We build paint lines for makers of truck cabs, bus panels and large plastic parts. We need a floor-mounted, six-axis paint spraying robot arm that we can fit into our own booths. Our customers still spray large panels by hand, in air full of solvent, and the coats vary from one painter to the next.

The arm must carry a spray gun across a panel 3 m wide at a steady speed, square to the surface. Colours change often. Our colour valves (100 × 34 × 220 mm, 2.6 kg) and paint regulator (0.9 kg) must therefore ride on the arm, close to the gun. No hose may hang beside the outer arm or the tool, where it could touch wet paint. If the power fails, nothing may drop onto the work. Our control cabinet stands outside the booth.

| Need | Target or limit |
|---|---|
| Volume | 300 a year |
| Cost to build | under $35,000, without cabinet |
| Payload | 7.5 kg, centre of mass up to 300 mm from the centre of the tool face |
| Reach, base axis to wrist | at least 2,300 mm |
| Painting speed | 1,500 mm/s |
| Repeatability at full reach | ±1 mm |
| Turn of the base | at least 85° each way |
| Turn of the tool | at least 450° each way, with a 30 mm hose bundle |
| Mass with valves and gun | at most 600 kg |
| Width, arm facing forward | at most 1,250 mm, for the booth door |
| Booth | Class I, Division 1; 15 to 40 °C, damp |
| Floor | four M20 anchors on a 570 mm square |
| Tool face | 110 mm rim, 60 mm bore, six M5 on a 100 mm circle, one 4 mm pin |

---

Two things in the brief shape this arm: a long reach with little payload, and air that can explode. I start with the panel. With the wrist's path 1.5 m in front of the base axis, the edges of a 3 m panel lie 2.12 m away and the base turns 45° each way. At 1,500 mm/s it turns fastest in the middle, at 1.5/1.5 = 1 rad/s, or 57°/s. The rest of the reach is for deep and high parts.

**Keeping weight off the shoulder**

The shoulder stands 350 mm in front of the base axis and 727 mm up. The lower arm is 1,000 mm long. The forearm runs 150 mm above the elbow and is 1,250 mm long to the wrist. With the elbow fully open, the wrist is √(594² + 2,110²) = 2,192 mm from the shoulder, so the reach is 2,542 mm.

The obvious place for the elbow's drive is the elbow. Its motor, brake and reducer weigh about 45 kg, which adds 45 × 9.81 × 1.0 = 440 N m to the shoulder. I estimate the shoulder's holding moment at 1,350 N m without them, and the drive I can fit gives 15 N m × 129 × 0.8 ≈ 1,540 N m. With the elbow drive out there it would be overloaded. So both reducers sit on the shoulder axis, facing each other. The left one turns the lower arm. The right one turns a 170 mm crank, and a link behind the arm tilts the forearm. This also keeps the forearm's pitch constant while the shoulder moves. The price is width: the motors stand outward, and their covers end 545 mm from the middle.

The link works hardest with the elbow fully open, where its lever shrinks to 170 × cos 64° = 75 mm. The elbow motor's peak of 2,600 N m then puts 35 kN into it. An I-section of 800 mm² with an 8 mm web would yield at 140 × 800 = 112 kN and buckle elastically at 124 kN. The two act together, so it would give way at 112 × (1 − 112 / (4 × 124)) = 87 kN, 2.5 times the load, where handbooks ask for about 3. The web is therefore 16 mm thick and the flanges 11 mm. That makes at least 1,230 mm², a stress of 28 MPa and a yield load of 172 kN, with the casting heat-treated to T6, which the parts list must still name. About its pins the elastic limit is π² × 70,000 × 262,000 / 1,000² = 181 kN. Sideways the pins keep both ends from tilting, so 0.65 of its length counts: π² × 70,000 × 124,000 / 650² = 203 kN. With yielding, the lower of the two becomes 172 × (1 − 172 / (4 × 181)) = 131 kN, 3.7 times the load. Its eyes and its fatigue life aren't calculated yet. The crank pin is weaker: it sticks out from the crank, and at its 30 mm neck the load makes 35,000 × 19 / 2,650 = 251 MPa. At three times the load it would bend, so pin and bearings must grow. A buckled link drops the forearm, so a sample is still to be load-tested.

The lower arm is a hollow aluminium casting, 146 by 138 mm. The wrist motors' cables run inside it for 350 mm of its length. Elbow and link turn on pairs of taper roller bearings, preloaded by shims under screwed caps.

**Turning the base with sixteen lines through its middle**

Power, signal, earth, purge, air and paint lines all rise through the base axis. A third reducer like the shoulder's has its input gear exactly there, and a hollow one costs more than gears we can make ourselves. The cost aim decides it. The turret runs on a crossed roller bearing, 210 × 380 × 40 mm, with a 170 mm hole left for the lines. The waist motor drives it through 112:14 and 152:14 teeth, 87:1 in all. As the base needs only a part turn, a slack loop takes up the twist and no rotary joint is needed.

Repeatability settles the gear quality. The last stage has 0.08 mm of backlash at 228 mm radius, which is 0.35 mrad, and the first stage adds 0.20 mrad. At 2,542 mm that is a band of 1.4 mm, or ±0.7 mm. With the 0.24 mm that I allow the other spur gears, the last stage alone would give ±1.3 mm and miss the target. Its flanks are therefore ground after hardening.

**One path for hoses and three motions**

An ordinary wrist with crossing axes has no free middle, so its hoses go round the outside. I use three hollow joints in a row, with 50° between one axis and the next. The hoses then take two gentle corners through a 60 mm passage, and the tool can still tilt by 100°. The spray head takes its paint, atomising air and trigger air from behind, inside the neck. With a trigger port on its side, a 5 mm tube would run outside for about the last 140 mm, where it could touch wet paint.

The three wrist motors stay at the elbow. Each drives a spur wheel through a 10:1 gearhead, and three nested steel tubes, 65, 80 and 90 mm across, carry the motions forward. Ring bevels take two of them round the corners. The forearm is 120 × 5 mm aluminium tube. With about 200 N at its end it sags 200 × 751³ / (3 × 69,000 × 2.99 × 10⁶) = 0.14 mm beyond its cone.

Payload 300 mm off the tool axis gives 7.5 × 9.81 × 0.3 = 22 N m. With the wrist's and gun's own weight I estimate 44, 32 and 24 N m on roll, bend and tool. The drives give 62, 46 and 37 N m. These gears run backward freely, so each motor has a brake of 1.3 N m, which holds 78, 57 and 47 N m at the tubes.

Acetal bushes keep the tubes apart. From 20 to 40 °C an 86 mm ring grows by 0.19 mm, and it has 0.4 mm of room; its swelling in damp air must be added before release. Three pins hold each bush, so it can grow without coming loose.

**Ordinary motors in solvent vapour**

Six flameproof motors would be heavy and dear, and three of them ride on the arm. Instead, ordinary servos stand in rooms filled with clean air above booth pressure. A valve in the base feeds the turret, both shoulder covers and the elbow box. Pressure switches set at 25 Pa, one in the base and one in the elbow box, cut the power if the air fails. Flat gaskets, cable glands and a foam seal under the motor hood keep the air in. The hoses pass the elbow box in a liner of their own. In the base and turret the paint tube has none; a leak would reach the motors, so it needs a vented sleeve there.

The colour valves ride in a box on the link, with the regulator on its side, which leaves the wrist free of them. A stretch hose brings the paint up from the turret, and a second hose leads to the rear of the forearm.

**Making 300 a year**

Base, turret, arm and housings are sand cast in A356. At this volume simple patterns cost far less than dies, and aluminium serves the mass limit. Sand asks for 1.2° of draft, 3 mm of stock on machined faces, and walls of 7 to 16 mm. The crank is ductile iron, because its link pulls well to one side of it. Round wrist pieces are turned from hollow bar, spur gears are hobbed and case-hardened, and flat covers are laser cut. Motors, reducers, bearings, seals and purge parts are bought.

**Putting it together**

The base goes down first, then bearing, gear and turntable. The countershaft's pinion enters its mesh unseen, so its end is coned. Gear lid, motor and turret follow, then reducers, crank, link and lower arm. Forearm and wrist are built on the bench and bolted on. For service the shoulder motors lie under the side covers and the waist motor comes out at the rear once its encoder is off. The wrist gearheads' screws can be reached past their motors with a straight driver.

**Against the brief**

- Volume: the processes suit 300 a year; the shop's capacity is to be tested.
- Cost: not costed; it must be priced against $35,000 before release. Sand patterns, ordinary servos and our own waist gears serve it at 300 a year.
- Payload: to be tested. The rated torques cover it at shoulder and wrist, but the shoulder has only about 12% in hand on an estimated load, and the elbow's load and the wrist's bearings are still to be worked out.
- Reach: met, 2,542 mm against 2,300 mm.
- Painting speed: met by the base, 103°/s against 57°/s. The wrist turns the gun back as the base turns, so it stays square. Smoothness is to be tested.
- Repeatability: to be tested. Waist backlash alone can use ±0.7 of the ±1 mm, and the other joints' play has yet to be summed.
- Base turn: met, 97.5° each way against 85°.
- Tool turn: met by the joints, 540° each way against 450°. Up to the tool face the narrowest bore is 46 mm for the 30 mm bundle. Hose life under twist is to be tested.
- Mass: met, about 515 kg against 600 kg.
- Width: met, 1,090 mm against 1,250 mm.
- Valves and regulator on the arm: met. Close to the gun: missed, more than 2.5 m of tube still lies between them and the gun.
- Hoses clear of paint: met, they run inside the forearm, the wrist and the gun's neck.
- Power failure: the wrist brakes hold at least 1.7 times their load. The shoulder's brake must hold 1,350/129 = 10.5 N m at its motor; it and the elbow's brake are to be tested. The waist carries no weight and has no brake, so the arm swings on.
- Class I, Division 1, 15 to 40 °C and damp: to be tested and certified. This needs a heat sum for the motors in their closed rooms.
- Floor and tool face: met, with M20 anchors on 570 mm; 110 mm rim, 60 mm bore, six M5 on 100 mm and a 4 mm pin.

Two more weak spots remain. The rubber stops are meant to take the arm at painting speed, which is to be tested; after a hit at top speed, buffers and castings must be inspected. And the tubes in the stretch hose are coils that flex with every stroke, so their life is unproven.

Next steps; none of them is done in the model that follows, and all five hold up its release:

1. Thicken the crank pin and fit larger bearings, then load a sample link, on its own pins, to 3 × 35 = 105 kN.
2. Give the waist motor a spring brake that can stop the stretched arm. It adds about 45 mm, and the motor with its pinion, then 339 mm long, no longer passes the 330 mm rear window, so that window and the turret's roof must grow.
3. Size buffers and castings for full load and top speed, (103/57)² = 3.3 times the energy at the waist, and test them.
4. Move the valves and regulator to the rear of the forearm, where the paint goes in, unless the buyer accepts flushing more than 2.5 m of tube. Even then the tube runs through the whole 1,250 mm forearm and the wrist, which the buyer must accept, and the shoulder's 12% in hand shrinks and must be checked again.
5. Run the paint tube through the base and turret in a sleeve that is vented to the outside.

design.py (build123d, millimetres) builds the pieces and their assembly, and ends with product, the parts list, where each made piece names the folder of its shop programs. Its other words: bodies: what moves as one, the first standing still; joins: how the copies of a body hold; joints: a tree, each at 0 in the pose drawn; loops: pins that close a linkage; couples: gears, screws, belts and cables; cables: drawn only; order: each copy with the way it comes from, and how far; show: about six seconds of the product at work; stands: false if it is held, hung or bolted down; mounted: what a wall, door or bench holds; yearly: how many are made in a year; spec: the ratings, loads, sizes and flows of such a product; drives: what moves each axis; tools: tool points with their payload. Part 1 of 5:

FILE: design.py
import functools
import math
from collections import namedtuple

from build123d import *


# ---------------------------------------------------------------- axes and pose
SHOULDER_X, SHOULDER_Z = 350, 727
ARM_LENGTH, FOREARM_RISE, FOREARM_LENGTH = 1000, 150, 1250
LEVER, LEVER_DROP = 170, 9  # crank and elbow lever; the lever points this far below the forearm's rear
WRIST_ANGLE, WRIST_OFFSET = 50, 72.2
WRIST_SPAN = WRIST_OFFSET / math.sin(math.radians(WRIST_ANGLE))
WRIST_X = FOREARM_LENGTH - WRIST_SPAN * math.cos(math.radians(WRIST_ANGLE))
WAIST, LEAN, PITCH, ROLL, BEND, TOOL = 54.5, 14.5, 45, -25, -95, -110
WAIST_RANGE, LEAN_RANGE, ELBOW_RANGE, WRIST_RANGE = (-97.5, 97.5), (-25, 115), (-55, 65), (-540, 540)

# ---------------------------------------------------------------- shop sizes
STOCK, DRAFT = 3, 1.2  # machining stock and draft of the sand castings
SLOPE = math.tan(math.radians(DRAFT))
EDGE = 0.5  # lead-in on turned edges and bored seats
GASKET, SHIM, TIGHT = 2, 0.5, 0.03  # a gasket's and a shim's thickness; the interference of a pressed bearing ring or key
BUFFER, WAIST_BUFFER, OVERRUN = (40, 25, 8, 12), (25, 30, 6, 6), 0.5  # diameter, height, thread, stud; how far past their ranges the shoulder and the elbow meet theirs
BOND = 0.03  # the play of an outer ring that slides home over a finished shaft and is set in retaining compound
NIP = 0.2  # a retainer's flange stands off its housing by this, so that its screws clamp the bearing's outer ring
SLOT_PLAY, SLOT_TRAVEL = 0.02, 1  # a dowel's play across its slot, and its room each way along it
THREAD_PITCH = {3: 0.5, 4: 0.7, 5: 0.8, 6: 1, 8: 1.25, 10: 1.5, 12: 1.75, 16: 2, 20: 1.5, 36: 1.5}  # M20 and M36 are fine
CLEARANCE = {3: 3.4, 4: 4.5, 5: 5.5, 6: 6.6, 8: 9, 10: 11, 12: 13.5, 16: 17.5}
COUNTERBORE = {4: 7.5, 5: 9.5, 6: 11, 8: 14, 10: 17.5, 12: 20, 16: 26}
SOCKET_HEAD = {3: (5.5, 2.5), 4: (7, 3), 5: (8.5, 4), 6: (10, 5), 8: (13, 6), 10: (16, 8), 12: (18, 10), 16: (24, 14)}  # ISO 4762: head, key

# ---------------------------------------------------------------- base
FOOT, FOOT_HEIGHT, FOOT_CORNER = 650, 30, 25
ANCHOR_SQUARE, ANCHOR_HOLE = 570, 24
OCTAGON, OCTAGON_SIDE, OCTAGON_TOP = 320, 172, 224
NECK_R, NECK_FOOT, NECK_TOP, NECK_BORE = 301, 246, 313, 568
BASE_WALL, BASE_ROOF, DECK_UNDER, DECK_Z, DECK_HOLE = 15, 208, 228, 258, 190
FLOOR_EDGE, FLOOR_SCREW_LINE, FLOOR_LEDGE, FLOOR_THICK = 310, 301, 291, 6  # the plate that shuts the purged room
PORT_Y, PORT_Z, PORT_PAD, PORT_PLATE, PORT_WINDOW, PORT_THICK = -327, 95, (220, 172), (190, 150), (144, 100), 10
CONDUIT_AT, AIR_AT, EARTH_AT = (-20, 8), (60, 30), (46, -6)  # on the conduit plate
STOP_R, STOP_ANGLES, STOP_Z, STOP_BLOCK = 320, (26, 154), 248, (30, 90, 115)
SHELF_WIDTH, SHELF_LENGTH, SHELF_THICK, SHELF_DROP, SHELF_LIP = 130, 230, 3, 44, 22
BOARD = (100, 50, 1.6)

# ---------------------------------------------------------------- waist drive
BACKLASH, WAIST_BACKLASH = 0.12, 0.04  # off each gear's teeth; the flanks of the waist's last stage are ground after hardening, and here the hob cuts them to size
Gear = namedtuple("Gear", "module teeth shift start end backlash", defaults=[BACKLASH])
SLEW_D, SLEW_OD, SLEW_B, SLEW_Z, SLEW_INNER_CIRCLE, SLEW_OUTER_CIRCLE, SLEW_PITCH = 210, 380, 40, 255, 240, 350, 297.3
WAIST_GEAR = Gear(3, 152, -0.3, 0, 36, WAIST_BACKLASH)
WAIST_PINION = Gear(3, 14, 0.3, 260, 298, WAIST_BACKLASH)
WAIST_WHEEL = Gear(2, 112, -0.3, 381, 398)
MOTOR_PINION = Gear(2, 14, 0.3, 380, 400)
WAIST_GEAR_CIRCLE = 412
COUNTER_X = -WAIST_GEAR.module * (WAIST_GEAR.teeth + WAIST_PINION.teeth) / 2
COUNTER_LOW, COUNTER_HIGH, COUNTER_KEY_Z = 322, 421, 388  # backs of the two outer rings
WAIST_MOTOR_ANGLE, WAIST_MOTOR_Z = -35, 472
WAIST_MOTOR_GAP = WAIST_WHEEL.module * (WAIST_WHEEL.teeth + MOTOR_PINION.teeth) / 2
WHEEL_POCKET, POCKET_FLOOR, LID_R, LID_THICK = 234, 378, 126, 14

# ---------------------------------------------------------------- turntable and turret
SKIRT_R, SKIRT_WALL, SKIRT_Z, TABLE_UNDER, TABLE_Z, TABLE_HUB, TABLE_HOLE = 300, 16, 316, 370, 400, 276, 170
CHEEK_R, CHEEK_Y, CHEEK_REAR, CHEEK_TOP_ANGLE, CHEEK_CHIN_ANGLE = 192, 260, 105, 23, 41
BOX_TOP, BOX_REAR, BOX_FRONT_Y, BOX_REAR_Y, BOX_END_Y = 818, -390, 252, 124, 106
TURRET_WALL, SLOT_Y, SLOT_FLOOR, SEAT_Y, RIM_WIDTH = 12, 102, 430, 130, 30
REAR_Z, REAR_WINDOW, REAR_COVER, REAR_THICK = 608, (156, 330), (206, 384), 6  # the waist motor comes out here
COVER_FLANGE, COVER_FOOT, COVER_TIP, COVER_Y, COVER_WALL, COVER_SCREWS = 10, 28, 90, 545, 7, 16
EYE_AT, HOSE_AT, BOX_SPOT = (-30, 160), (52, 165), 812
SLOT_RAMP = (-100, 768)  # the slot's back wall slopes away from this height to that x, under the process box's hose
LEAN_STOP_Y, LEAN_STOP_LEVER, LEAN_STOP_WIDTH = 77, 125, 44  # two bosses inside the left cheek carry the shoulder's buffers

# ---------------------------------------------------------------- shoulder drives
OUTPUT_Y, OUTPUT_D, OUTPUT_PILOT, OUTPUT_CIRCLE = 98, 204, 110, 160
REDUCER_PILOT, REDUCER_FLANGE, REDUCER_CIRCLE, REDUCER_BACK, REDUCER_END = 240, 280, 260, 160, 202
SHOULDER_RATIO, ELBOW_RATIO, MOTOR_Y = 129, 145, 228
MOTOR_SQUARE, MOTOR_PILOT, MOTOR_CIRCLE, MOTOR_SHAFT, MOTOR_SHAFT_LENGTH, MOTOR_FLANGE = 142, 130, 165, 24, 50, 16  # IEC 60072 flange FF165
MOTOR_LENGTHS, BRAKE_LENGTH, MOTOR_PLATE_D = {"waist": 190, "shoulder": 210, "elbow": 165}, 45, 292

# ---------------------------------------------------------------- lower arm, crank and link
ARM_X, ARM_Y, ARM_BOSS, ARM_RIB, HUB_R, HUB_Y = 73, 69, 48, 13, 102, 58
WEB_R, WEB_TIP, WEB_CORNER = HUB_R - 2, (56, 174), 15  # the solid web from the hub up the arm's left side
ARM_ROWS = [(-45, -36, 36, 16, 70), (60, -42, 66, 8, 70), (188, -42, ARM_X, -52, 94), (192, -ARM_X - 8, ARM_X, -54, 94),
            (225, -ARM_X - 7, ARM_X, -ARM_Y, ARM_Y), (330, -ARM_X, ARM_X, -ARM_Y, ARM_Y), (905, -ARM_X, ARM_X, -ARM_Y, ARM_Y),
            (945, -62, 62, -ARM_Y, ARM_Y), (ARM_LENGTH, -44, 44, -66, 66)]  # z, rear, front, right, left
ARM_ROOM_ROWS = [(-32, -26, 26, 26, 58), (60, -32, 56, 18, 58), (192, -32, 64, -42, 58), (230, -34, 64, -59, 59), (770, -34, 64, -59, 59),
                 (795, -16, 64, -59, 59), (905, -16, 63, -57, 57), (960, -16, 46, -40, 40), (ARM_LENGTH + 26, -20, 20, -34, 34)]
ARM_CHANNEL, ARM_POCKET, ARM_PAD_Z, ARM_GLANDS = (-42, 23), (-25, 50, 800), 768, [(41, 350), (41, 395), (-41, 700), (-41, 745)]
ELBOW_STOP_Y, ELBOW_STOP_CUP, ELBOW_STOP_FLOOR = (0, -43), 54, 18  # two cups in the arm's back hold the elbow's buffers
CRANK_THICK, EYE_R, EYE_Y, LINK_DEPTH, LINK_WIDTH = 32, 37, 26, 44, 40
ELBOW_BEARING, LINK_BEARING = (40, 68, 19, 14.5), (30, 55, 17, 13)  # 32008 and 32006: bore, outside, width, outer ring's width
ELBOW_SHOULDER, ELBOW_PLUG, ELBOW_CAP, LINK_SHOULDER, LINK_PLUG = 41, 50, 80, 2, 38

# ---------------------------------------------------------------- elbow box
HOUSING_REAR, HOUSING_FRONT, HOUSING_Y, HOUSING_FLOOR, HOUSING_TOP, FLOOR_WALL = -225, 165, 147, 105, 299, 9
LUG_R, LUG_IN, LUG_OUT, KEEL_Z, FORK_IN, FORK_OUT = 55, 73, 92, 50, 30, 44
WALL_TOP, GUSSET_REAR, GUSSET_TOP, GUSSET_Y = 170, -70, 275, 130  # under the hood, a gusset ties each post of the front frame to its side wall
HOOD_THICK, HOOD_BEND, HOOD_EDGE, HOOD_REAR = 3, 12, 152, -224
HOOD_GAP, HOOD_FOAM, HOOD_PAD = 3.5, 5, 10  # the hood is screwed down on pads, and squeezes a foam seal into this gap
CASE_FRONT, CASE_FRONT_Y, CASE_FRONT_TOP, BELLY_R, BELLY_X, BELLY_TAIL = 280, 128, 265, 126, 215, 90
CASE_WALL_X, CASE_BORE, PLATE_D, PLATE_CIRCLE, PLATE_FRONT = 181, 216, 256, 238, 306
CONE_D, CONE_NOSE, CONE_END, CONE_PILOT, CONE_CIRCLE = 220, 131, 438, 140, 172
SHELL_D, SHELL_WALL, SHELL_START = 120, 5, 378

# ---------------------------------------------------------------- wrist drive
SMALL_RING, MIDDLE_RING, LARGE_RING, RING_WIDTH = 70, 80, 100, 8  # bores of the thin-section bearings, each 8 by 8
WRIST_PINION_TEETH, WRIST_GEARHEAD = 17, 10
WHEELS = {"roll": Gear(2, 102, 0, 236, 252), "bend": Gear(2, 75, 0, 208, 222), "tool": Gear(2, 61, 0, 184, 198)}
MOTOR_CLOCK = {"roll": 138, "bend": 255, "tool": 180}  # round the forearm, from below
TUBES = {"roll": (90, 250, 268), "bend": (80, 222, 229), "tool": (65, 190, 203)}  # diameter, rear end, cross pins
TAILS = {"roll": 80, "bend": 72, "tool": 72}  # where each tube meets its sleeve, behind the wrist's first corner
TUBE_WALL, TONGUE, TONGUE_LENGTH, NOTCH_LENGTH, END_PLAY = 2, 12, 10, 15, 1.5
BUSHES, BUSH_LENGTH, BUSH_PLAY, BUSH_PIN = {"roll": 1060, "bend": 1030, "tool": 1000}, 20, 0.3, 3
PIN_CLOCK = (0, 120, 240)  # the radial pins of each wheel and bush
GEARHEAD_SQUARE, GEARHEAD_PILOT, GEARHEAD_CIRCLE, GEARHEAD_SHAFT, PINION_START, PINION_STEP = 62, 50, 70, 14, 172, 199  # the face of a size 60 planetary gearhead
GEARHEAD_GRIP = 42  # the gearhead's square housing takes through screws, whose heads a straight driver reaches past the braked motor
PINION_BEARING, PINION_BOSS, PILOT_DEPTH = (25, 42, 9), 53, 4  # 61905, close behind each pinion's teeth
LINER_D = 50
Bevel = namedtuple("Bevel", "module teeth face")
OUTER_BEVEL, INNER_BEVEL = Bevel(3, 35, 8), Bevel(3, 27, 8)
BEVEL_CONE, BEVEL_TIP, BEVEL_ROOT, BEVEL_PLAY = 90 - WRIST_ANGLE / 2, 0.8, 1, 0.15
PASSAGE, OUTER_SEAT, INNER_SEAT = 60, 36, 28  # the seats: from a wrist corner to the bearing of its outer and inner bevel ring

# ---------------------------------------------------------------- wrist and applicator
ROLL_R, ROLL_ROOM, ROLL_FACE, ROLL_CIRCLE = 68, 56, 46, 126
BEND_R, BEND_ROOM, BEND_FACE, BEND_CIRCLE, BEND_BARREL, BEND_SCREWS = 60, 46, 38, 107, 55, 61.5
SEAL_LAND, MOUNT_D, MOUNT_FRONT, MOUNT_REAR = 105, 134, 55, 107
FLANGE_D, FLANGE_CIRCLE, FLANGE_FACE, FLANGE_THREAD, FLANGE_DOWEL = 110, 100, 56.5, 11.5, 35
ADAPTER_D, ADAPTER_LENGTH, GUN_SPIGOT, GUN_CORNER, GUN_D, GUN_ANGLE, GUN_REACH = 116, 60, 80, 205, 74, 76, 60

# ---------------------------------------------------------------- process box and hoses
PROCESS_SIDE, PROCESS_WALL, PROCESS_LENGTH, PROCESS_CAP = 120, 4, 340, 24
BRACKET_Z, BRACKET_THICK, BRACKET_TILT, PROCESS_TILT, PROCESS_AT = 770, 10, 9, 22, (92, -205)
COLLAR_FLANGE, COLLAR_D, COLLAR_LENGTH, COLLAR_PILOT, COLLAR_CIRCLE, HOSE_D = 100, 74, 45, 60, 87, 62

PROCESS_TUBES = {"paint": 8, "pilot": 8, "air": 8, "trigger": 5}
METERED_D = 6  # the paint tube after the colour changer

X, Y, Z = Vector(1, 0, 0), Vector(0, 1, 0), Vector(0, 0, 1)
LOW = (Align.CENTER, Align.CENTER, Align.MIN)
SIDES = (1, -1)


def sin(angle):
    return math.sin(math.radians(angle))


def cos(angle):
    return math.cos(math.radians(angle))


def tan(angle):
    return math.tan(math.radians(angle))


def polar(radius, angle):
    return radius * cos(angle), radius * sin(angle)


# ---------------------------------------------------------------- the links' frames: x forward, y to the left, z up
FLIP = Rot(180, 0, 0)
TURRET = Rot(0, 0, 90 + WAIST)
SHOULDER = TURRET * Pos(SHOULDER_X, 0, SHOULDER_Z)
ARM = SHOULDER * Rot(0, LEAN, 0)
CRANK = SHOULDER * Rot(0, PITCH - LEVER_DROP, 0)
LINK = CRANK * Pos(-LEVER, 0, 0) * Rot(0, LEAN + LEVER_DROP - PITCH, 0)
FORE = ARM * Pos(0, 0, ARM_LENGTH) * Rot(0, PITCH - LEAN, 0)
ALONG = Pos(0, 0, FOREARM_RISE) * Rot(0, 90, 0)  # z along the forearm, x down
TUBE = FORE * ALONG
CORNER = Rot(0, WRIST_ANGLE, 0)
ROLLER = TUBE * Pos(0, 0, WRIST_X) * Rot(0, 0, ROLL)
AXIS_5 = ROLLER * CORNER
BENDER = AXIS_5 * Pos(0, 0, WRIST_SPAN) * Rot(0, 0, 180 + BEND)
AXIS_6 = BENDER * CORNER
FLANGE = AXIS_6 * Rot(0, 0, TOOL)
APPLICATOR = FLANGE * Pos(0, 0, FLANGE_FACE)
NOZZLE = Pos(0, 0, GUN_CORNER) * Rot(0, GUN_ANGLE, 0) * Pos(0, 0, GUN_REACH)
LEFT, RIGHT = Rot(-90, 0, 0), Rot(90, 0, 0)  # z outward along a level axis
LEVER_PIN = Vector(-LEVER * cos(LEVER_DROP), 0, -LEVER * sin(LEVER_DROP))
PORT = Pos(0, PORT_Y - GASKET, PORT_Z) * RIGHT
SHELF = Pos(0, PORT_Y - GASKET, PORT_Z - SHELF_DROP)
REAR = Pos(BOX_REAR, 0, REAR_Z) * Location(Plane((0, 0, 0), -Y, -X))
BRACKET = Pos(-LINK_DEPTH / 2, 0, BRACKET_Z) * Location(Plane((0, 0, 0), -Y, -X))  # z to the rear, y up the link
BRACKET_LEG = Pos(0, 0, 3 * BRACKET_THICK) * Rot(-BRACKET_TILT, 0, 0) * Pos(0, 0, -3 * BRACKET_THICK)
PROCESS_SEAT = BRACKET_LEG * Pos(-PROCESS_AT[0], PROCESS_AT[1], BRACKET_THICK) * Rot(0, 0, PROCESS_TILT)
PROCESS = LINK * BRACKET * PROCESS_SEAT * Pos(0, 0, PROCESS_SIDE / 2) * LEFT


def point(frame, x=0.0, y=0.0, z=0.0):
    return (frame * Pos(x, y, z)).position


def way(frame, direction=Z):
    return point(frame, *direction) - frame.position


def ring(diameter, count, z=0.0, start=0.0, frame=Location()):
    """Points evenly spaced on a circle about the frame's z."""
    return [point(frame, *polar(diameter / 2, start + 360 * k / count), z) for k in range(count)]


def grid(xs, ys, z=0.0, frame=Location()):
    return [point(frame, x, y, z) for x in xs for y in ys]


def shifted(points, by):
    return [p + by for p in points]


# ---------------------------------------------------------------- holes: each kind is drawn by cut() and machined from the same entry
Holes = namedtuple("Holes", "kind at out d depth through head rise", defaults=(True, 0, 0))


def tapped(at, out, size, depth, through=False):
    return Holes("tap", at, out, size, depth, through)


def drilled(at, out, d, depth, through=True):
    return Holes("drill", at, out, d, depth, through)


def for_screws(at, out, size, depth, sunk=0):
    """Clearance holes; at is where the heads bear, at the floor of a counterbore if they are sunk."""
    return Holes("drill", at, out, CLEARANCE[size], depth, True, COUNTERBORE[size] if sunk else 0, sunk)


def countersunk(at, out, size, depth):
    return Holes("sink", at, out, CLEARANCE[size], depth, True, 2.24 * size + 0.1)


def reamed(at, out, d, depth, through=True):
    return Holes("ream", at, out, d, depth, through)


def bored(at, out, d, depth, through=False):
    """A seat with a flat floor and a lead-in."""
    return Holes("bore", at, out, d, depth, through)


def spotted(at, out, d, rise):
    """A flat, round face or recess whose floor is at the points given."""
    return Holes("spot", at, out, d, 0, False, d, rise)


def radial(kind, diameter, z, angles, *sizes):
    return [kind([Vector(*polar(diameter / 2, a), z)], Vector(*polar(1, a), 0), *sizes) for a in angles]


def pilot(holes):
    """Diameter and full depth of the drill that goes first."""
    if holes.kind == "tap":
        pitch = THREAD_PITCH[holes.d]
        return round(holes.d - pitch + 0.01, 1), holes.depth + (0 if holes.through else 3 * pitch)
    if holes.kind == "ream":
        return round(holes.d - 0.2, 1), holes.depth + (0 if holes.through else 0.6)
    return holes.d, holes.depth


def hole_section(holes):
    r, (drill, deep) = holes.d / 2, pilot(holes)
    if holes.kind == "spot":
        return [(0, holes.rise), (r, holes.rise), (r, 0), (0, 0)]
    mouth = [(0, 1), (r, 1)]
    if holes.kind == "bore":
        return [(0, 0), (r + EDGE, 0), (r, -EDGE), (r, -holes.depth), (0, -holes.depth)]
    if holes.kind == "sink":
        mouth = [(0, 1), (holes.head / 2 + 1, 1), (r, r - holes.head / 2)]
    elif holes.head:
        mouth = [(0, holes.rise), (holes.head / 2, holes.rise), (holes.head / 2, 0), (r, 0)]
    if holes.through:
        return [*mouth, (r, -holes.depth), (0, -holes.depth)]
    step = [(drill / 2, -holes.depth), (drill / 2, -deep)] if deep > holes.depth else []
    return [*mouth, (r, -holes.depth), *step, (0, -deep - 0.3 * drill)]


def seats(holes, *frames):
    """The place of a screw or pin in each hole of one or more entries, in each frame."""
    entries = holes if isinstance(holes, list) else [holes]
    return [frame * Location(Plane(p, z_dir=entry.out)) for frame in frames or [Location()] for entry in entries for p in entry.at]


def cut(*features):
    for holes in features:
        tool = Solid.revolve(Face(Wire.make_polygon([(r, 0, z) for r, z in hole_section(holes)])), 360, Axis.Z)
        add([tool.moved(place) for place in seats(holes)], mode=Mode.SUBTRACT)


Slot = namedtuple("Slot", "at out along width depth")


def dowel_slot(dowels, out, d, depth):
    """A first dowel or a pilot places a piece by a round fit; the second dowel clocks it by this slot, which points at the first."""
    return Slot(dowels[1], out, (dowels[1] - dowels[0]).normalized(), d + SLOT_PLAY, depth)


def cut_slot(slot):
    with BuildSketch(Plane(slot.at, x_dir=slot.along, z_dir=slot.out)) as mouth:
        SlotCenterToCenter(2 * SLOT_TRAVEL, slot.width)
    extrude(mouth.sketch, slot.depth, -slot.out, mode=Mode.SUBTRACT)


# ---------------------------------------------------------------- outlines and bodies
def belt(*circles):
    """The outline round circles (x, y, radius) that are listed anticlockwise."""
    pairs = list(zip(circles, circles[1:] + circles[:1]))
    normals = [math.degrees(math.atan2(b[1] - a[1], b[0] - a[0]) - math.acos((a[2] - b[2]) / math.dist(a[:2], b[:2]))) for a, b in pairs]
    edges = []
    for (a, b), before, after in zip(pairs, normals[-1:] + normals, normals):
        on = lambda c, angle: Vector(c[0], c[1]) + Vector(*polar(c[2], angle))
        edges += [Edge.make_three_point_arc(on(a, before), on(a, before + (after - before) % 360 / 2), on(a, after))] if a[2] else []
        edges.append(Edge.make_line(on(a, after), on(b, after)))
    return Wire(edges)


def rounded(x0, x1, y0, y1, r):
    return belt((x1 - r, y0 + r, r), (x1 - r, y1 - r, r), (x0 + r, y1 - r, r), (x0 + r, y0 + r, r))


def roofed(half, low, top, r):
    """An outline whose roof falls and whose floor rises from the middle by the draft; r rounds its eaves."""
    eave = top - SLOPE * (half - r)
    corner = lambda s: Edge.make_three_point_arc((s * half, eave - r), (s * (half - r + r * cos(45)), eave - r + r * sin(45)), (s * (half - r), eave))
    under = [(-half, eave - r), (-half, low), (0, low - SLOPE * half), (half, low), (half, eave - r)]
    return Wire([*[Edge.make_line(p, q) for p, q in zip(under, under[1:])], corner(1), Edge.make_line((half - r, eave), (0, top)), Edge.make_line((0, top), (r - half, eave)), corner(-1)])


def lens(low, high, reach):
    """An outline from low to high in its second direction, drafted both ways from the parting out to reach in its first."""
    gain = SLOPE * reach
    return outline((-reach, low), (0, low - gain), (reach, low), (reach, high), (0, high + gain), (-reach, high))


def swapped(wire):
    """The same polygon with its two directions exchanged."""
    return outline(*[(e.position_at(0).Y, e.position_at(0).X) for e in wire.order_edges()])


def outline(*points):
    return Wire.make_polygon(points)


def at_x(x, wire):
    """An outline in (y, z), set at x; at_y takes (x, z) and at_z (x, y)."""
    return Plane.YZ.offset(x) * wire


def at_y(y, wire):
    return Plane.XZ.offset(-y) * wire


def at_z(z, wire):
    return Plane.XY.offset(z) * wire


def lofted(*wires):
    return Solid.make_loft(list(wires), ruled=True)


def prism(place, wire, start, end):
    return Solid.extrude(Face(place(start, wire)), {at_x: X, at_y: Y, at_z: Z}[place] * (end - start))


def drafted(place, wire, start, end, slope=SLOPE):
    """A prism that narrows from start to end."""
    face = Face(place(start, wire))
    run = {at_x: X, at_y: Y, at_z: Z}[place] * (end - start)
    return Solid.extrude_taper(face if face.normal_at().dot(run) > 0 else -face, run, math.degrees(math.atan(slope)))


def eased(body, toward, r):
    """The body with the edges of its end face rounded."""
    return body.fillet(r, body.faces().sort_by(Axis((0, 0, 0), toward))[-1].edges())


def blend(part, up, level, r):
    """Fillets the foot of whatever stands on the flat face at that level."""
    shelf = max((f for f in part.faces().filter_by(Axis((0, 0, 0), up)) if abs(f.center().dot(up) - level) < 1e-3), key=lambda f: f.area)
    fillet(max(shelf.inner_wires(), key=lambda w: w.length).edges(), r)


def block(x0, x1, y0, y1, z0, z1):
    return Solid.make_box(abs(x1 - x0), abs(y1 - y0), abs(z1 - z0), Plane((min(x0, x1), min(y0, y1), min(z0, z1))))


def spun(points, frame=Location()):
    """A solid of revolution about the frame's z, from (radius, z) points."""
    return Solid.revolve(Face(Wire.make_polygon([(r, 0, z) for r, z in points])), 360, Axis.Z).moved(frame)


def peg(r, start, end, frame=Location(), slope=SLOPE):
    """A round boss that narrows from start to end."""
    return spun([(0, start), (r, start), (r - slope * abs(end - start), end), (0, end)], frame)


def stepped(z, *steps):
    """A turned side from z on: each step is a diameter and the z at which it ends."""
    points = []
    for d, end in steps:
        points += [(d / 2, z), (d / 2, end)]
        z = end
    return points


def section(outside, inside=(), edge=EDGE):
    """The closed half section of a turned piece, with its square outer corners broken."""
    points = [*outside, *(inside[::-1] if inside else [(0, outside[-1][1]), (0, outside[0][1])])]
    points = [Vector(*p) for k, p in enumerate(points) if math.dist(p, points[k - 1]) > 1e-6]
    broken = []
    for before, p, after in zip(points[-1:] + points, points, points[1:] + points[:1]):
        a, b = p - before, after - p
        square = p.X > (6 if a.Y < 0 or b.Y < 0 else 0) and a.normalized().cross(b.normalized()).Z > 0.999
        size = min(edge, 0.4 * a.length, 0.4 * b.length)
        broken += [p - a.normalized() * size, p + b.normalized() * size] if square else [p]
    return [(p.X, p.Y) for p in broken]


def revolved(points):
    with BuildPart() as part:
        with BuildSketch(Plane.XZ):
            Polygon(*points, align=None)
        revolve(axis=Axis.Z)
    return part.part


def turned(points, *features):
    with BuildPart() as part:
        add(revolved(points))
        cut(*features)
    return part.part


def tube(d, wall, start, end, *features):
    return turned([(d / 2, start), (d / 2, end), (d / 2 - wall, end), (d / 2 - wall, start)], *features)


def flat_piece(width, height, corner, thick, *features, window=None):
    with BuildPart() as plate:
        with BuildSketch():
            RectangleRounded(width, height, corner)
            if window:
                RectangleRounded(*window, corner, mode=Mode.SUBTRACT)
        extrude(amount=thick)
        cut(*features)
    return plate.part


def gasket(outside, inside, points, screw):
    with BuildPart() as frame:
        with BuildSketch():
            add(Face(outside, [inside]))
            with Locations(*points):
                Circle(CLEARANCE[screw] / 2, mode=Mode.SUBTRACT)
        extrude(amount=GASKET)
    return frame.part


# ---------------------------------------------------------------- gear teeth
def tip_diameter(gear):
    return gear.module * (gear.teeth + 2 + 2 * gear.shift)


def tooth_gaps(gear):
    """What the hob takes from a blank: 20 degree involute teeth, one of them on +x."""
    pitch_r = gear.module * gear.teeth / 2
    base, tip, root = pitch_r * cos(20), tip_diameter(gear) / 2 + 0.1, pitch_r - gear.module * (1.25 - gear.shift)
    involute = lambda angle: math.degrees(math.tan(angle) - angle)
    thick = gear.module * (math.pi / 2 + 2 * gear.shift * tan(20)) - gear.backlash
    half = lambda r: math.degrees(thick / 2 / pitch_r) + involute(math.radians(20)) - involute(math.acos(min(base / r, 1)))
    low = max(base, root)
    radii, edges = (low, (low + tip) / 2, tip), []
    for k in range(gear.teeth):
        here, following = 360 * k / gear.teeth, 360 * (k + 1) / gear.teeth
        rising, falling = [polar(r, here - half(r)) for r in radii], [polar(r, here + half(r)) for r in radii[::-1]]
        floor = [falling[2], *([polar(root, here + half(low)), polar(root, following - half(low))] if base > root else []), polar(low, following - half(low))]
        edges += [Edge.make_three_point_arc(*rising), Edge.make_line(rising[2], falling[0]), Edge.make_three_point_arc(*falling)]
        edges += [Edge.make_line(p, q) for p, q in zip(floor, floor[1:])]
    return Solid.extrude(Face(at_z(gear.start, Wire.make_circle(tip + 2)), [at_z(gear.start, Wire(edges))]), Z * (gear.end - gear.start))


def in_mesh(wheel_teeth, wheel_angle, direction, teeth):
    """How a pinion stands that lies in that direction from its wheel."""
    return direction + 180 + 180 / teeth + (direction - wheel_angle) * wheel_teeth / teeth


def on_cone(bevel, inward, height):
    """(radius, z) on a bevel ring whose apex is the origin: inward from the heel, height in modules above the pitch cone."""
    heel = bevel.module * bevel.teeth / 2 / sin(BEVEL_CONE)
    share, up = 1 - inward / heel, height * bevel.module
    return share * (heel * sin(BEVEL_CONE) + up * cos(BEVEL_CONE)), share * (heel * cos(BEVEL_CONE) - up * sin(BEVEL_CONE))


def bevel_flank(bevel, inward):
    """Root, pitch point and tip of one flank of the gap on +x."""
    share = on_cone(bevel, inward, 0)[0] / on_cone(bevel, 0, 0)[0]
    half = math.pi * bevel.module / 4 + BEVEL_PLAY / 2
    rows = [(-BEVEL_ROOT, half - BEVEL_ROOT * bevel.module * tan(17)), (0, half), (BEVEL_TIP + 0.1, half + (BEVEL_TIP + 0.1) * bevel.module * tan(24))]
    return [Vector(on_cone(bevel, inward, h)[0], share * w, on_cone(bevel, inward, h)[1]) for h, w in rows]


def bevel_gaps(bevel):
    ends = [bevel_flank(bevel, inward) for inward in (-3, bevel.face + 6)]
    gap = lofted(*[outline(*flank, *[Vector(p.X, -p.Y, p.Z) for p in flank[::-1]]) for flank in ends])
    return [gap.rotate(Axis.Z, 360 * k / bevel.teeth) for k in range(bevel.teeth)]


def bevel_section(bevel, back, outside, bore, inside):
    """A bevel ring's blank: the face cone, its rim to back, then the steps of its hub and bore."""
    heel, toe = on_cone(bevel, 0, BEVEL_TIP), on_cone(bevel, bevel.face, BEVEL_TIP)
    return section([toe, heel, (heel[0], back), *stepped(back, *outside)], [(bore / 2, toe[1]), *stepped(toe[1], *inside)[1:]])


def tongue_cuts(end):
    """What is milled from a sleeve's end to leave two tongues for its drive tube."""
    return [block(-60, 60, s * (TONGUE / 2 - 0.04), s * 60, end, end + TONGUE_LENGTH) for s in SIDES]


def key_slot(width, length, floor, z):
    """A keyseat in a shaft along z, open toward +x."""
    return prism(at_x, belt((0, z - (length - width) / 2, width / 2), (0, z + (length - width) / 2, width / 2)), floor, floor + 20)


# ================================================================ base
ANCHORS = grid((-ANCHOR_SQUARE / 2, ANCHOR_SQUARE / 2), (-ANCHOR_SQUARE / 2, ANCHOR_SQUARE / 2), FOOT_HEIGHT - 1.5)
STOPS = [Rot(0, 0, a) * Pos(STOP_R, 0, STOP_Z) for a in STOP_ANGLES]
STOP_SCREWS = for_screws(grid([0], (-26, 26), STOP_BLOCK[2] - 19), Z, 12, STOP_BLOCK[2] - 19, 19)
BUFFER_HOLES = [tapped([Vector(0, s * STOP_BLOCK[1] / 2, 100)], Y * s, 6, 7) for s in SIDES]
PORT_SCREWS = for_screws(grid((-84, 0, 84), (-64, 64), PORT_THICK), Z, 6, PORT_THICK)
SLEW_SCREWS = for_screws(ring(SLEW_OUTER_CIRCLE, 16, SLEW_B - 13), Z, 12, SLEW_B - 13, 13)
WAIST_GEAR_SCREWS = for_screws(ring(WAIST_GEAR_CIRCLE, 12, WAIST_GEAR.end, 15), Z, 10, WAIST_GEAR.end)
BASE_TOP = [
    bored([Z * NECK_TOP], Z, NECK_BORE + 16, 6),  # seat of the waist seal
    spotted([Z * DECK_Z], Z, NECK_BORE - 12, 5),
    bored([Z * DECK_Z], Z, SLEW_OD, DECK_Z - SLEW_Z),
    spotted([Z * (SLEW_Z - 3)], Z, 318, 3),
    spotted(ANCHORS, Z, 44, 2),
    tapped(ring(SLEW_OUTER_CIRCLE, 16, SLEW_Z), Z, 12, SLEW_Z - DECK_UNDER, True),
    tapped(ring(WAIST_GEAR_CIRCLE, 12, DECK_Z, 15), Z, 10, 22),
    tapped([point(stop, p.X, p.Y) for stop in STOPS for p in STOP_SCREWS.at], Z, 12, 27),
]
ANCHOR_HOLES = drilled([Vector(p.X, p.Y) for p in ANCHORS], -Z, ANCHOR_HOLE, FOOT_HEIGHT)
BASE_PORT = [tapped([point(PORT, p.X, p.Y, -GASKET) for p in PORT_SCREWS.at], -Y, 6, 14)]


def octagon(half, side, r):
    corners = [(half - r, -side), (half - r, side), (side, half - r), (-side, half - r)]
    return belt(*[(s * x, s * y, r) for s in SIDES for x, y in corners])


def hollow(half):
    """An outline parallel to the inside of the base."""
    return octagon(half, OCTAGON_SIDE - 26, half - OCTAGON + BASE_WALL + 24)


FLOOR_SEAT = FLOOR_THICK + GASKET
FLOOR_POINTS = [point(Rot(0, 0, a), FLOOR_SCREW_LINE, y) for a in range(0, 360, 90) for y in (-135, 0, 135)] + ring(2 * (FLOOR_SCREW_LINE + 21), 4, 0, 45)
FLOOR_SCREWS, FLOOR_THREADS = countersunk(FLOOR_POINTS, -Z, 5, FLOOR_THICK), tapped(shifted(FLOOR_POINTS, Z * FLOOR_SEAT), -Z, 5, 10)


@functools.cache
def base_outside():
    walls = drafted(at_z, octagon(OCTAGON, OCTAGON_SIDE - 4, 10), 0, NECK_FOOT + 10)
    with BuildPart() as base:
        add(walls)
        add(spun([(0, 0), (500, 0), (500, OCTAGON_TOP - 45), (362, OCTAGON_TOP), (NECK_R, NECK_FOOT), (0, NECK_FOOT)]), mode=Mode.INTERSECT)
        add(drafted(at_z, rounded(-FOOT / 2, FOOT / 2, -FOOT / 2, FOOT / 2, FOOT_CORNER), -STOCK, FOOT_HEIGHT))
        blend(base, Z, FOOT_HEIGHT, 4)
        add(peg(NECK_R + 2, OCTAGON_TOP, NECK_TOP + STOCK))
        pad = rounded(-PORT_PAD[0] / 2, PORT_PAD[0] / 2, PORT_Y - 5.5, -280, 8)
        add(drafted(at_z, pad, -STOCK, PORT_Z + PORT_PAD[1] / 2))
        for stop in STOPS:
            add(drafted(at_z, rounded(-30, STOP_BLOCK[0] / 2 + 2, -47, 47, 6), -45, STOCK).moved(stop) & walls)
        add(peg(NECK_BORE / 2, NECK_TOP + STOCK, DECK_Z + STOCK), mode=Mode.SUBTRACT)
    return base.part


@functools.cache
def base_room():
    with BuildPart() as room:
        add(eased(drafted(at_z, hollow(OCTAGON - BASE_WALL), FOOT_HEIGHT - 4, BASE_ROOF), Z, 10))
        add(prism(at_z, hollow(FLOOR_LEDGE), -STOCK, FOOT_HEIGHT))
        add(spun([(0, BASE_ROOF - 1), (280, BASE_ROOF - 1), (255, DECK_UNDER), (DECK_HOLE / 2, DECK_UNDER), (DECK_HOLE / 2 - 1, DECK_Z + STOCK), (0, DECK_Z + STOCK)]))
        add(block(-PORT_PAD[0] / 2, PORT_PAD[0] / 2, -OCTAGON, -OCTAGON + BASE_WALL + 4, 0, PORT_Z + PORT_PAD[1] / 2), mode=Mode.SUBTRACT)
        add(prism(at_y, rounded(-PORT_WINDOW[0] / 2, PORT_WINDOW[0] / 2, PORT_Z - PORT_WINDOW[1] / 2, PORT_Z + PORT_WINDOW[1] / 2, 6), PORT_Y - 10, -280))
    return room.part


def make_base():
    with BuildPart() as base:
        add(base_outside())
        add(base_room(), mode=Mode.SUBTRACT)
        split(bisect_by=Plane.XY, keep=Keep.TOP)
        split(bisect_by=Plane.XY.offset(NECK_TOP), keep=Keep.BOTTOM)
        split(bisect_by=Plane.XZ.offset(-PORT_Y), keep=Keep.BOTTOM)
        add([block(-STOP_BLOCK[0] / 2 - 2, 30, -60, 60, 0, 2 * STOCK).moved(stop) for stop in STOPS], mode=Mode.SUBTRACT)
        add(prism(at_z, hollow(FLOOR_EDGE + 0.5), 0, FLOOR_SEAT), mode=Mode.SUBTRACT)
        cut(*BASE_TOP, ANCHOR_HOLES, *BASE_PORT, FLOOR_THREADS)
    return base.part


def make_floor_plate():
    with BuildPart() as plate:
        with BuildSketch():
            add(Face(hollow(FLOOR_EDGE)))
        extrude(amount=FLOOR_THICK)
        cut(FLOOR_SCREWS)
    return plate.part


def make_floor_gasket():
    return gasket(hollow(FLOOR_EDGE), hollow(FLOOR_LEDGE), FLOOR_POINTS, 5)


def make_stop_block():
    with BuildPart() as stop:
        Box(*STOP_BLOCK, align=LOW)
        cut(STOP_SCREWS, *BUFFER_HOLES)
    return stop.part


def collar_seat(frame, depth, through=False):
    """The hole and the four threads that a hose collar is screwed to."""
    return [bored([frame.position], way(frame), COLLAR_PILOT, depth, True), tapped(ring(COLLAR_CIRCLE, 4, 0, 45, frame), way(frame), 5, depth if through else 12, through)]


COLLAR_SCREWS = for_screws(ring(COLLAR_CIRCLE, 4, 6, 45), Z, 5, 6)
COLLAR = section(stepped(-4, (COLLAR_PILOT - 0.1, 0), (COLLAR_FLANGE, 6), (COLLAR_D, COLLAR_LENGTH)), stepped(-4, (LINER_D + 0.3, 10), (HOSE_D + 1, COLLAR_LENGTH)))
CONDUIT = Pos(*CONDUIT_AT, PORT_THICK)
# A rubber insert in the conduit's and the turret's collar grips what passes there, and keeps the purge air in: x, y, diameter
CONDUIT_WAYS = {"power": (-3, -8, 12), "control": (10, 0, 8), "signal": (-2, 14, 8), "earth": (10, 11, 4), "reference": (-12, 16, 4),
                **{name: (*at, d) for (name, d), at in zip(PROCESS_TUBES.items(), ((-14, 6), (-16, -7), (9, -14), (-1, 4)))}}
HOSE_WAYS = {name: (*polar(9, 90 * k), d) for k, (name, d) in enumerate(PROCESS_TUBES.items())}
SHELF_SCREW_X, SHELF_SCREW_Z = (-58, 58), 15
PORT_HOLES = [*collar_seat(CONDUIT, PORT_THICK, True), tapped([Vector(*AIR_AT, PORT_THICK)], Z, 20, PORT_THICK, True),
              tapped([Vector(*EARTH_AT, PORT_THICK)], Z, 6, PORT_THICK, True), tapped(grid(SHELF_SCREW_X, [SHELF_SCREW_Z - SHELF_DROP], PORT_THICK), Z, 5, PORT_THICK, True)]


def make_hose_collar():
    return turned(COLLAR, COLLAR_SCREWS)


def make_conduit_plate():
    return flat_piece(*PORT_PLATE, 6, PORT_THICK, PORT_SCREWS, *PORT_HOLES)


def make_conduit_gasket():
    return flat_piece(*PORT_PLATE, 6, GASKET, PORT_SCREWS, window=PORT_WINDOW)


# The shelf slides into the base with the conduit plate. It carries the terminals, the encoder board and the purge valve
STRIPS_AT, BOARD_AT, VALVE_AT, SWITCH_AT = [Pos(0, y, SHELF_THICK) for y in (100, 135)], Pos(0, 195, SHELF_THICK + 8), Pos(45, 58, SHELF_THICK), Pos(-50, 58, SHELF_THICK)
BOARD_HOLES = grid((-45, 45), (-20, 20))
BOARD_INLET, BOARD_OUTLETS = (0, -18), {"wrist": (-26, 18), "shoulder": (-5, 18), "elbow": (11, 18), "waist": (27, 18)}  # the sockets of the encoder cables
STRIP_HOLES, VALVE_HOLES = grid((-50, 50), [0]), grid([0], (-12, 12))
SHELF_HOLES = [point(at, p.X, p.Y) for at, holes in ((STRIPS_AT[0], STRIP_HOLES), (STRIPS_AT[1], STRIP_HOLES), (VALVE_AT, VALVE_HOLES), (SWITCH_AT, VALVE_HOLES), (BOARD_AT, BOARD_HOLES)) for p in holes]
SHELF_FIXINGS, UNIT_THREAD = for_screws([Vector(p.X, p.Y, 0) for p in SHELF_HOLES], -Z, 3, SHELF_THICK), 9
SHELF_SCREWS = for_screws([Vector(x, SHELF_THICK, SHELF_SCREW_Z) for x in SHELF_SCREW_X], Y, 5, SHELF_THICK)


def make_terminal_shelf():
    t = SHELF_THICK
    with BuildPart() as shelf:
        with BuildSketch(Plane.YZ) as side:
            Polygon((0, 0), (SHELF_LENGTH, 0), (SHELF_LENGTH, t), (t, t), (t, SHELF_LIP), (0, SHELF_LIP), align=None)
            fillet(side.vertices().sort_by_distance((0, 0, 0))[0], 2 * t)
            fillet(side.vertices().sort_by_distance((t, t, 0))[0], t)
        extrude(amount=SHELF_WIDTH / 2, both=True)
        cut(SHELF_FIXINGS, SHELF_SCREWS)
    return shelf.part


def make_encoder_board():
    with BuildPart() as board:
        Box(*BOARD, align=LOW)
        with Locations(*BOARD_HOLES):
            Hole(1.6)
    return board.part


# ================================================================ waist drive
WAIST_MOTOR = Pos(COUNTER_X, 0) * Pos(*polar(WAIST_MOTOR_GAP, WAIST_MOTOR_ANGLE))
COUNTER_ANGLE = in_mesh(WAIST_GEAR.teeth, -90 - WAIST, 180, WAIST_PINION.teeth)
COUNTER = TURRET * Pos(COUNTER_X, 0) * Rot(0, 0, COUNTER_ANGLE)
WAIST_ROTOR = TURRET * WAIST_MOTOR * Rot(0, 0, in_mesh(WAIST_WHEEL.teeth, COUNTER_ANGLE, WAIST_MOTOR_ANGLE, MOTOR_PINION.teeth))
SPACER_Z, WHEEL_HUB = COUNTER_LOW + LINK_BEARING[2], (372, COUNTER_HIGH - LINK_BEARING[2])
WAIST_GEAR_BLANK = section(stepped(0, (tip_diameter(WAIST_GEAR), WAIST_GEAR.end)), stepped(0, (SLEW_OD + 0.05, WAIST_GEAR.end)))
COUNTER_NOSE = (36.3, 4.5)  # the pinion goes into mesh unseen, so its end is a cone from this diameter, this long
COUNTERSHAFT = section([(COUNTER_NOSE[0] / 2, WAIST_PINION.start),
                        *stepped(WAIST_PINION.start + COUNTER_NOSE[1], (tip_diameter(WAIST_PINION), WAIST_PINION.end), (35.5, COUNTER_LOW), (LINK_BEARING[0], COUNTER_HIGH - 0.5))])
COUNTERSHAFT_END = tapped([Z * (COUNTER_HIGH - 0.5)], Z, 8, 14)
COUNTER_SPACER = section(stepped(SPACER_Z, (39, WHEEL_HUB[0])), stepped(SPACER_Z, (30.1, WHEEL_HUB[0])))  # its length sets the bearings' play
WAIST_WHEEL_BLANK = section(stepped(WHEEL_HUB[0], (48, WAIST_WHEEL.start), (tip_diameter(WAIST_WHEEL), WAIST_WHEEL.end), (40, WHEEL_HUB[1])), stepped(WHEEL_HUB[0], (30, WHEEL_HUB[1])))
END_WASHER = section(stepped(0, (37, 4)), stepped(0, (CLEARANCE[8], 4)))
SOCKET_D, SOCKET_Z, SOCKET_END = 38, WAIST_MOTOR_Z - MOTOR_SHAFT_LENGTH, WAIST_MOTOR_Z - 8
MOTOR_PINION_BLANK = section(stepped(MOTOR_PINION.start, (tip_diameter(MOTOR_PINION), SOCKET_Z - 4), (SOCKET_D, SOCKET_END)),
                             stepped(MOTOR_PINION.start, (11, MOTOR_PINION.start + 7), (CLEARANCE[6], SOCKET_Z), (MOTOR_SHAFT, SOCKET_END)))
PINION_NECK = (23.5, MOTOR_PINION.end, SOCKET_Z - 4)  # the hob runs out here
KEY_8, KEY_5 = (8, 7, 25), (5, 5, 20)  # DIN 6885 A
MOTOR_KEY_Z, MOTOR_KEY_FLOOR, COUNTER_KEY_FLOOR, COUNTER_KEYWAY, KEYWAY_5, SOCKET_SLOT = -28, 8, 11, 18.3, 9.3, 34


def make_waist_gear():
    with BuildPart() as gear:
        add(revolved(WAIST_GEAR_BLANK))
        add(tooth_gaps(WAIST_GEAR), mode=Mode.SUBTRACT)
        cut(WAIST_GEAR_SCREWS)
    return gear.part


def make_countershaft():
    with BuildPart() as shaft:
        add(revolved(COUNTERSHAFT))
        add(tooth_gaps(WAIST_PINION), mode=Mode.SUBTRACT)
        add(key_slot(KEY_8[0], KEY_8[2], COUNTER_KEY_FLOOR, COUNTER_KEY_Z), mode=Mode.SUBTRACT)
        cut(COUNTERSHAFT_END)
    return shaft.part


def make_countershaft_spacer():
    return revolved(COUNTER_SPACER)


def make_waist_wheel():
    with BuildPart() as wheel:
        add(revolved(WAIST_WHEEL_BLANK))
        add(tooth_gaps(WAIST_WHEEL), mode=Mode.SUBTRACT)
        add(block(0, COUNTER_KEYWAY, -KEY_8[0] / 2, KEY_8[0] / 2, *WHEEL_HUB), mode=Mode.SUBTRACT)
    return wheel.part


def make_end_washer():
    return revolved(END_WASHER)


def make_waist_pinion():
    with BuildPart() as pinion:
        add(revolved(MOTOR_PINION_BLANK))
        add(tube(PINION_NECK[0] + 20, 10, *PINION_NECK[1:]), mode=Mode.SUBTRACT)
        add(tooth_gaps(MOTOR_PINION), mode=Mode.SUBTRACT)
        add(key_slot(KEY_8[0], 2 * SOCKET_SLOT, MOTOR_KEY_FLOOR, SOCKET_END), mode=Mode.SUBTRACT)
    return pinion.part


LID_LUGS = [Vector(COUNTER_X, 0) + Vector(*polar(LID_R + 1, a), TABLE_Z + LID_THICK) for a in (25, 72, 115, 238, 268)]

LID_SCREWS = for_screws(LID_LUGS, Z, 8, LID_THICK)
LID_DOWELS = [Vector(COUNTER_X, 0) + Vector(*polar(LID_R + 1, a), TABLE_Z) for a in (93, 253)]
LID_BOSS_TOP = COUNTER_HIGH + 23
MOTOR_SCREWS = for_screws(ring(MOTOR_CIRCLE, 4, MOTOR_FLANGE, 45), Z, 10, MOTOR_FLANGE)
LID_NIPPLE = tapped([Vector(COUNTER_X - 30, 70, TABLE_Z + LID_THICK)], Z, 6, LID_THICK, True)
LID_TOP = [bored([point(WAIST_MOTOR, z=WAIST_MOTOR_Z)], Z, MOTOR_PILOT, 5), tapped(ring(MOTOR_CIRCLE, 4, WAIST_MOTOR_Z, 45, WAIST_MOTOR), Z, 10, 22),
           spotted(LID_LUGS + LID_NIPPLE.at, Z, 18, 4), LID_SCREWS, LID_NIPPLE]
LID_UNDER = [bored([Vector(COUNTER_X, 0, TABLE_Z)], -Z, LINK_BEARING[1] + BOND, COUNTER_HIGH - TABLE_Z), spotted([Vector(COUNTER_X, 0, COUNTER_HIGH + 15)], -Z, 48, 15),
             reamed(LID_DOWELS[:1], -Z, 6, LID_THICK + 2)]
LID_SLOT = dowel_slot(LID_DOWELS, -Z, 6, LID_THICK + 2.5)


@functools.cache
def gear_lid_casting():
    top = TABLE_Z + LID_THICK + 2
    with BuildPart() as lid:
        add(peg(LID_R, TABLE_Z - STOCK, top, Pos(COUNTER_X, 0)))
        add([peg(12, TABLE_Z - STOCK, top, Pos(p.X, p.Y)) for p in [*LID_LUGS, *LID_DOWELS, Vector(COUNTER_X, 0) + Vector(*polar(LID_R - 2, 287))]])
        add(drafted(at_z, belt((COUNTER_X, 0, 38), (WAIST_MOTOR.position.X, WAIST_MOTOR.position.Y, 62)), TABLE_Z, LID_BOSS_TOP, 0.05))
        add(peg(MOTOR_PILOT / 2 + 7, TABLE_Z - STOCK, WAIST_MOTOR_Z + STOCK, WAIST_MOTOR))
        for a in range(45, 360, 90):
            add(drafted(at_z, belt((*polar(MOTOR_PILOT / 2, a), 11), (*polar(MOTOR_CIRCLE / 2, a), 12)), TABLE_Z - STOCK, WAIST_MOTOR_Z + STOCK).moved(WAIST_MOTOR))
        add(peg(MOTOR_PILOT / 2 - 7, WAIST_MOTOR_Z + STOCK, TABLE_Z - STOCK, WAIST_MOTOR, 0.06), mode=Mode.SUBTRACT)
    return lid.part


def make_gear_lid():
    with BuildPart() as lid:
        add(gear_lid_casting())
        split(bisect_by=Plane.XY.offset(TABLE_Z), keep=Keep.TOP)
        split(bisect_by=Plane.XY.offset(WAIST_MOTOR_Z), keep=Keep.BOTTOM)
        cut(*LID_TOP, *LID_UNDER)
        cut_slot(LID_SLOT)
    return lid.part


# ================================================================ turntable
SLEW_TOP = SLEW_Z + SLEW_B
TABLE_SCREWS = for_screws(ring(SLEW_INNER_CIRCLE, 16, SLEW_TOP + 50, 11.25), Z, 12, 50, TABLE_Z - SLEW_TOP - 50)
TURRET_SCREWS = countersunk(grid((155, 205, 255), (-40, 40), SLOT_FLOOR), Z, 12, SLOT_FLOOR - TABLE_Z)
TAIL_SCREWS = for_screws(grid([-362], (-97, 97), TABLE_UNDER + 11), -Z, 10, TABLE_Z - TABLE_UNDER - 11, 12)
TURRET_DOWELS = grid([180], (-70, 70), TABLE_Z)
CLAMP_X, CLAMP = -44, (50, 196, 20)  # holds the cables that rise through the waist
CLAMP_SCREWS = for_screws(grid([CLAMP_X], (-88, 88), TABLE_Z + CLAMP[2]), Z, 6, CLAMP[2])
RISERS = {"waist power": (-42, -45, 10), "waist signal": (-28, -58, 7), "shoulder power": (-58, 12, 12), "shoulder signal": (-40, 18, 7),
          "elbow power": (-58, -12, 12), "elbow signal": (-40, -18, 7), "wrist power": (-42, 52, 12), "wrist signal": (-55, 36, 8), "purge": (-56, 49, 4), "earth": (-27, -2, 4),
          "shoulder purge": (-42, 32, 6), "elbow purge": (-42, -32, 6),
          **{name: (-27, y, d) for (name, d), y in zip(PROCESS_TUBES.items(), (66, 40, 27, 9))}}  # x, y, diameter
TWIST_LOOP, TWIST_LOOP_R = (130, 95), 65  # its centre, x and z
TABLE_EARTH = tapped([Vector(-100, 120, TABLE_Z)], Z, 6, 11)
TABLE_TOP = [
    spotted([Vector(COUNTER_X, 0, POCKET_FLOOR)], Z, WHEEL_POCKET, TABLE_Z - POCKET_FLOOR),
    spotted([point(WAIST_MOTOR, z=POCKET_FLOOR)], Z, 40, TABLE_Z - POCKET_FLOOR),
    bored([Vector(COUNTER_X, 0, POCKET_FLOOR)], Z, LINK_BEARING[1] - TIGHT, POCKET_FLOOR - COUNTER_LOW),
    spotted([Vector(COUNTER_X, 0, SKIRT_Z - 1)], Z, 51, COUNTER_LOW - SKIRT_Z + 1),
    TABLE_SCREWS,
    tapped([Vector(p.X, p.Y, TABLE_Z) for p in TURRET_SCREWS.at], Z, 12, TABLE_Z - TABLE_UNDER, True),
    tapped([Vector(p.X, p.Y, TABLE_Z) for p in LID_LUGS], Z, 8, 18),
    tapped(shifted(CLAMP_SCREWS.at, -Z * CLAMP[2]), Z, 6, 13),
    TABLE_EARTH,
    reamed(LID_DOWELS, Z, 6, 10, False),
    reamed(TURRET_DOWELS, Z, 10, 15, False),
]


def box_plan(inset=0.0):
    """Half the turret's rear box from above, from the cheek back to the rear face."""
    return [(CHEEK_REAR + 5, BOX_FRONT_Y - inset), (BOX_REAR + 14 + inset / 2, BOX_REAR_Y - inset), (BOX_REAR + inset, BOX_END_Y - inset / 2)]


@functools.cache
def turntable_casting():
    plan, top = box_plan(), TABLE_Z + STOCK
    with BuildPart() as table:
        add(spun([(TABLE_HOLE / 2, top), (SKIRT_R, top), (SKIRT_R - 2, SKIRT_Z - STOCK), (SKIRT_R - SKIRT_WALL, SKIRT_Z - STOCK),
                  (SKIRT_R - SKIRT_WALL - 2, TABLE_UNDER - 8), (SKIRT_R - SKIRT_WALL - 10, TABLE_UNDER), (TABLE_HUB / 2 + 12, TABLE_UNDER),
                  (TABLE_HUB / 2 + 2, TABLE_UNDER - 10), (TABLE_HUB / 2, SLEW_TOP - STOCK), (SLEW_D / 2 + STOCK, SLEW_TOP - STOCK),
                  (SLEW_D / 2 + STOCK - 1, SLEW_TOP - 5 - STOCK), (TABLE_HOLE / 2 + 3, SLEW_TOP - 5 - STOCK)]))
        tail = [(-160, plan[1][1] + (-160 - plan[1][0]) * (plan[0][1] - plan[1][1]) / (plan[0][0] - plan[1][0])), *plan[1:]]
        add(drafted(at_z, outline(*tail, *[(x, -y) for x, y in tail[::-1]]), top, TABLE_UNDER))
        add(peg(42, TABLE_UNDER + 1, SKIRT_Z - STOCK, Pos(COUNTER_X, 0)))
        add(peg(23, SKIRT_Z - STOCK, top, Pos(COUNTER_X, 0), 0.03), mode=Mode.SUBTRACT)
        add(drafted(at_z, rounded(-STOP_R - 18, -SKIRT_R + 8, -25, 25, 5), TABLE_UNDER + 1, 334))  # meets the stop buffers
    return table.part
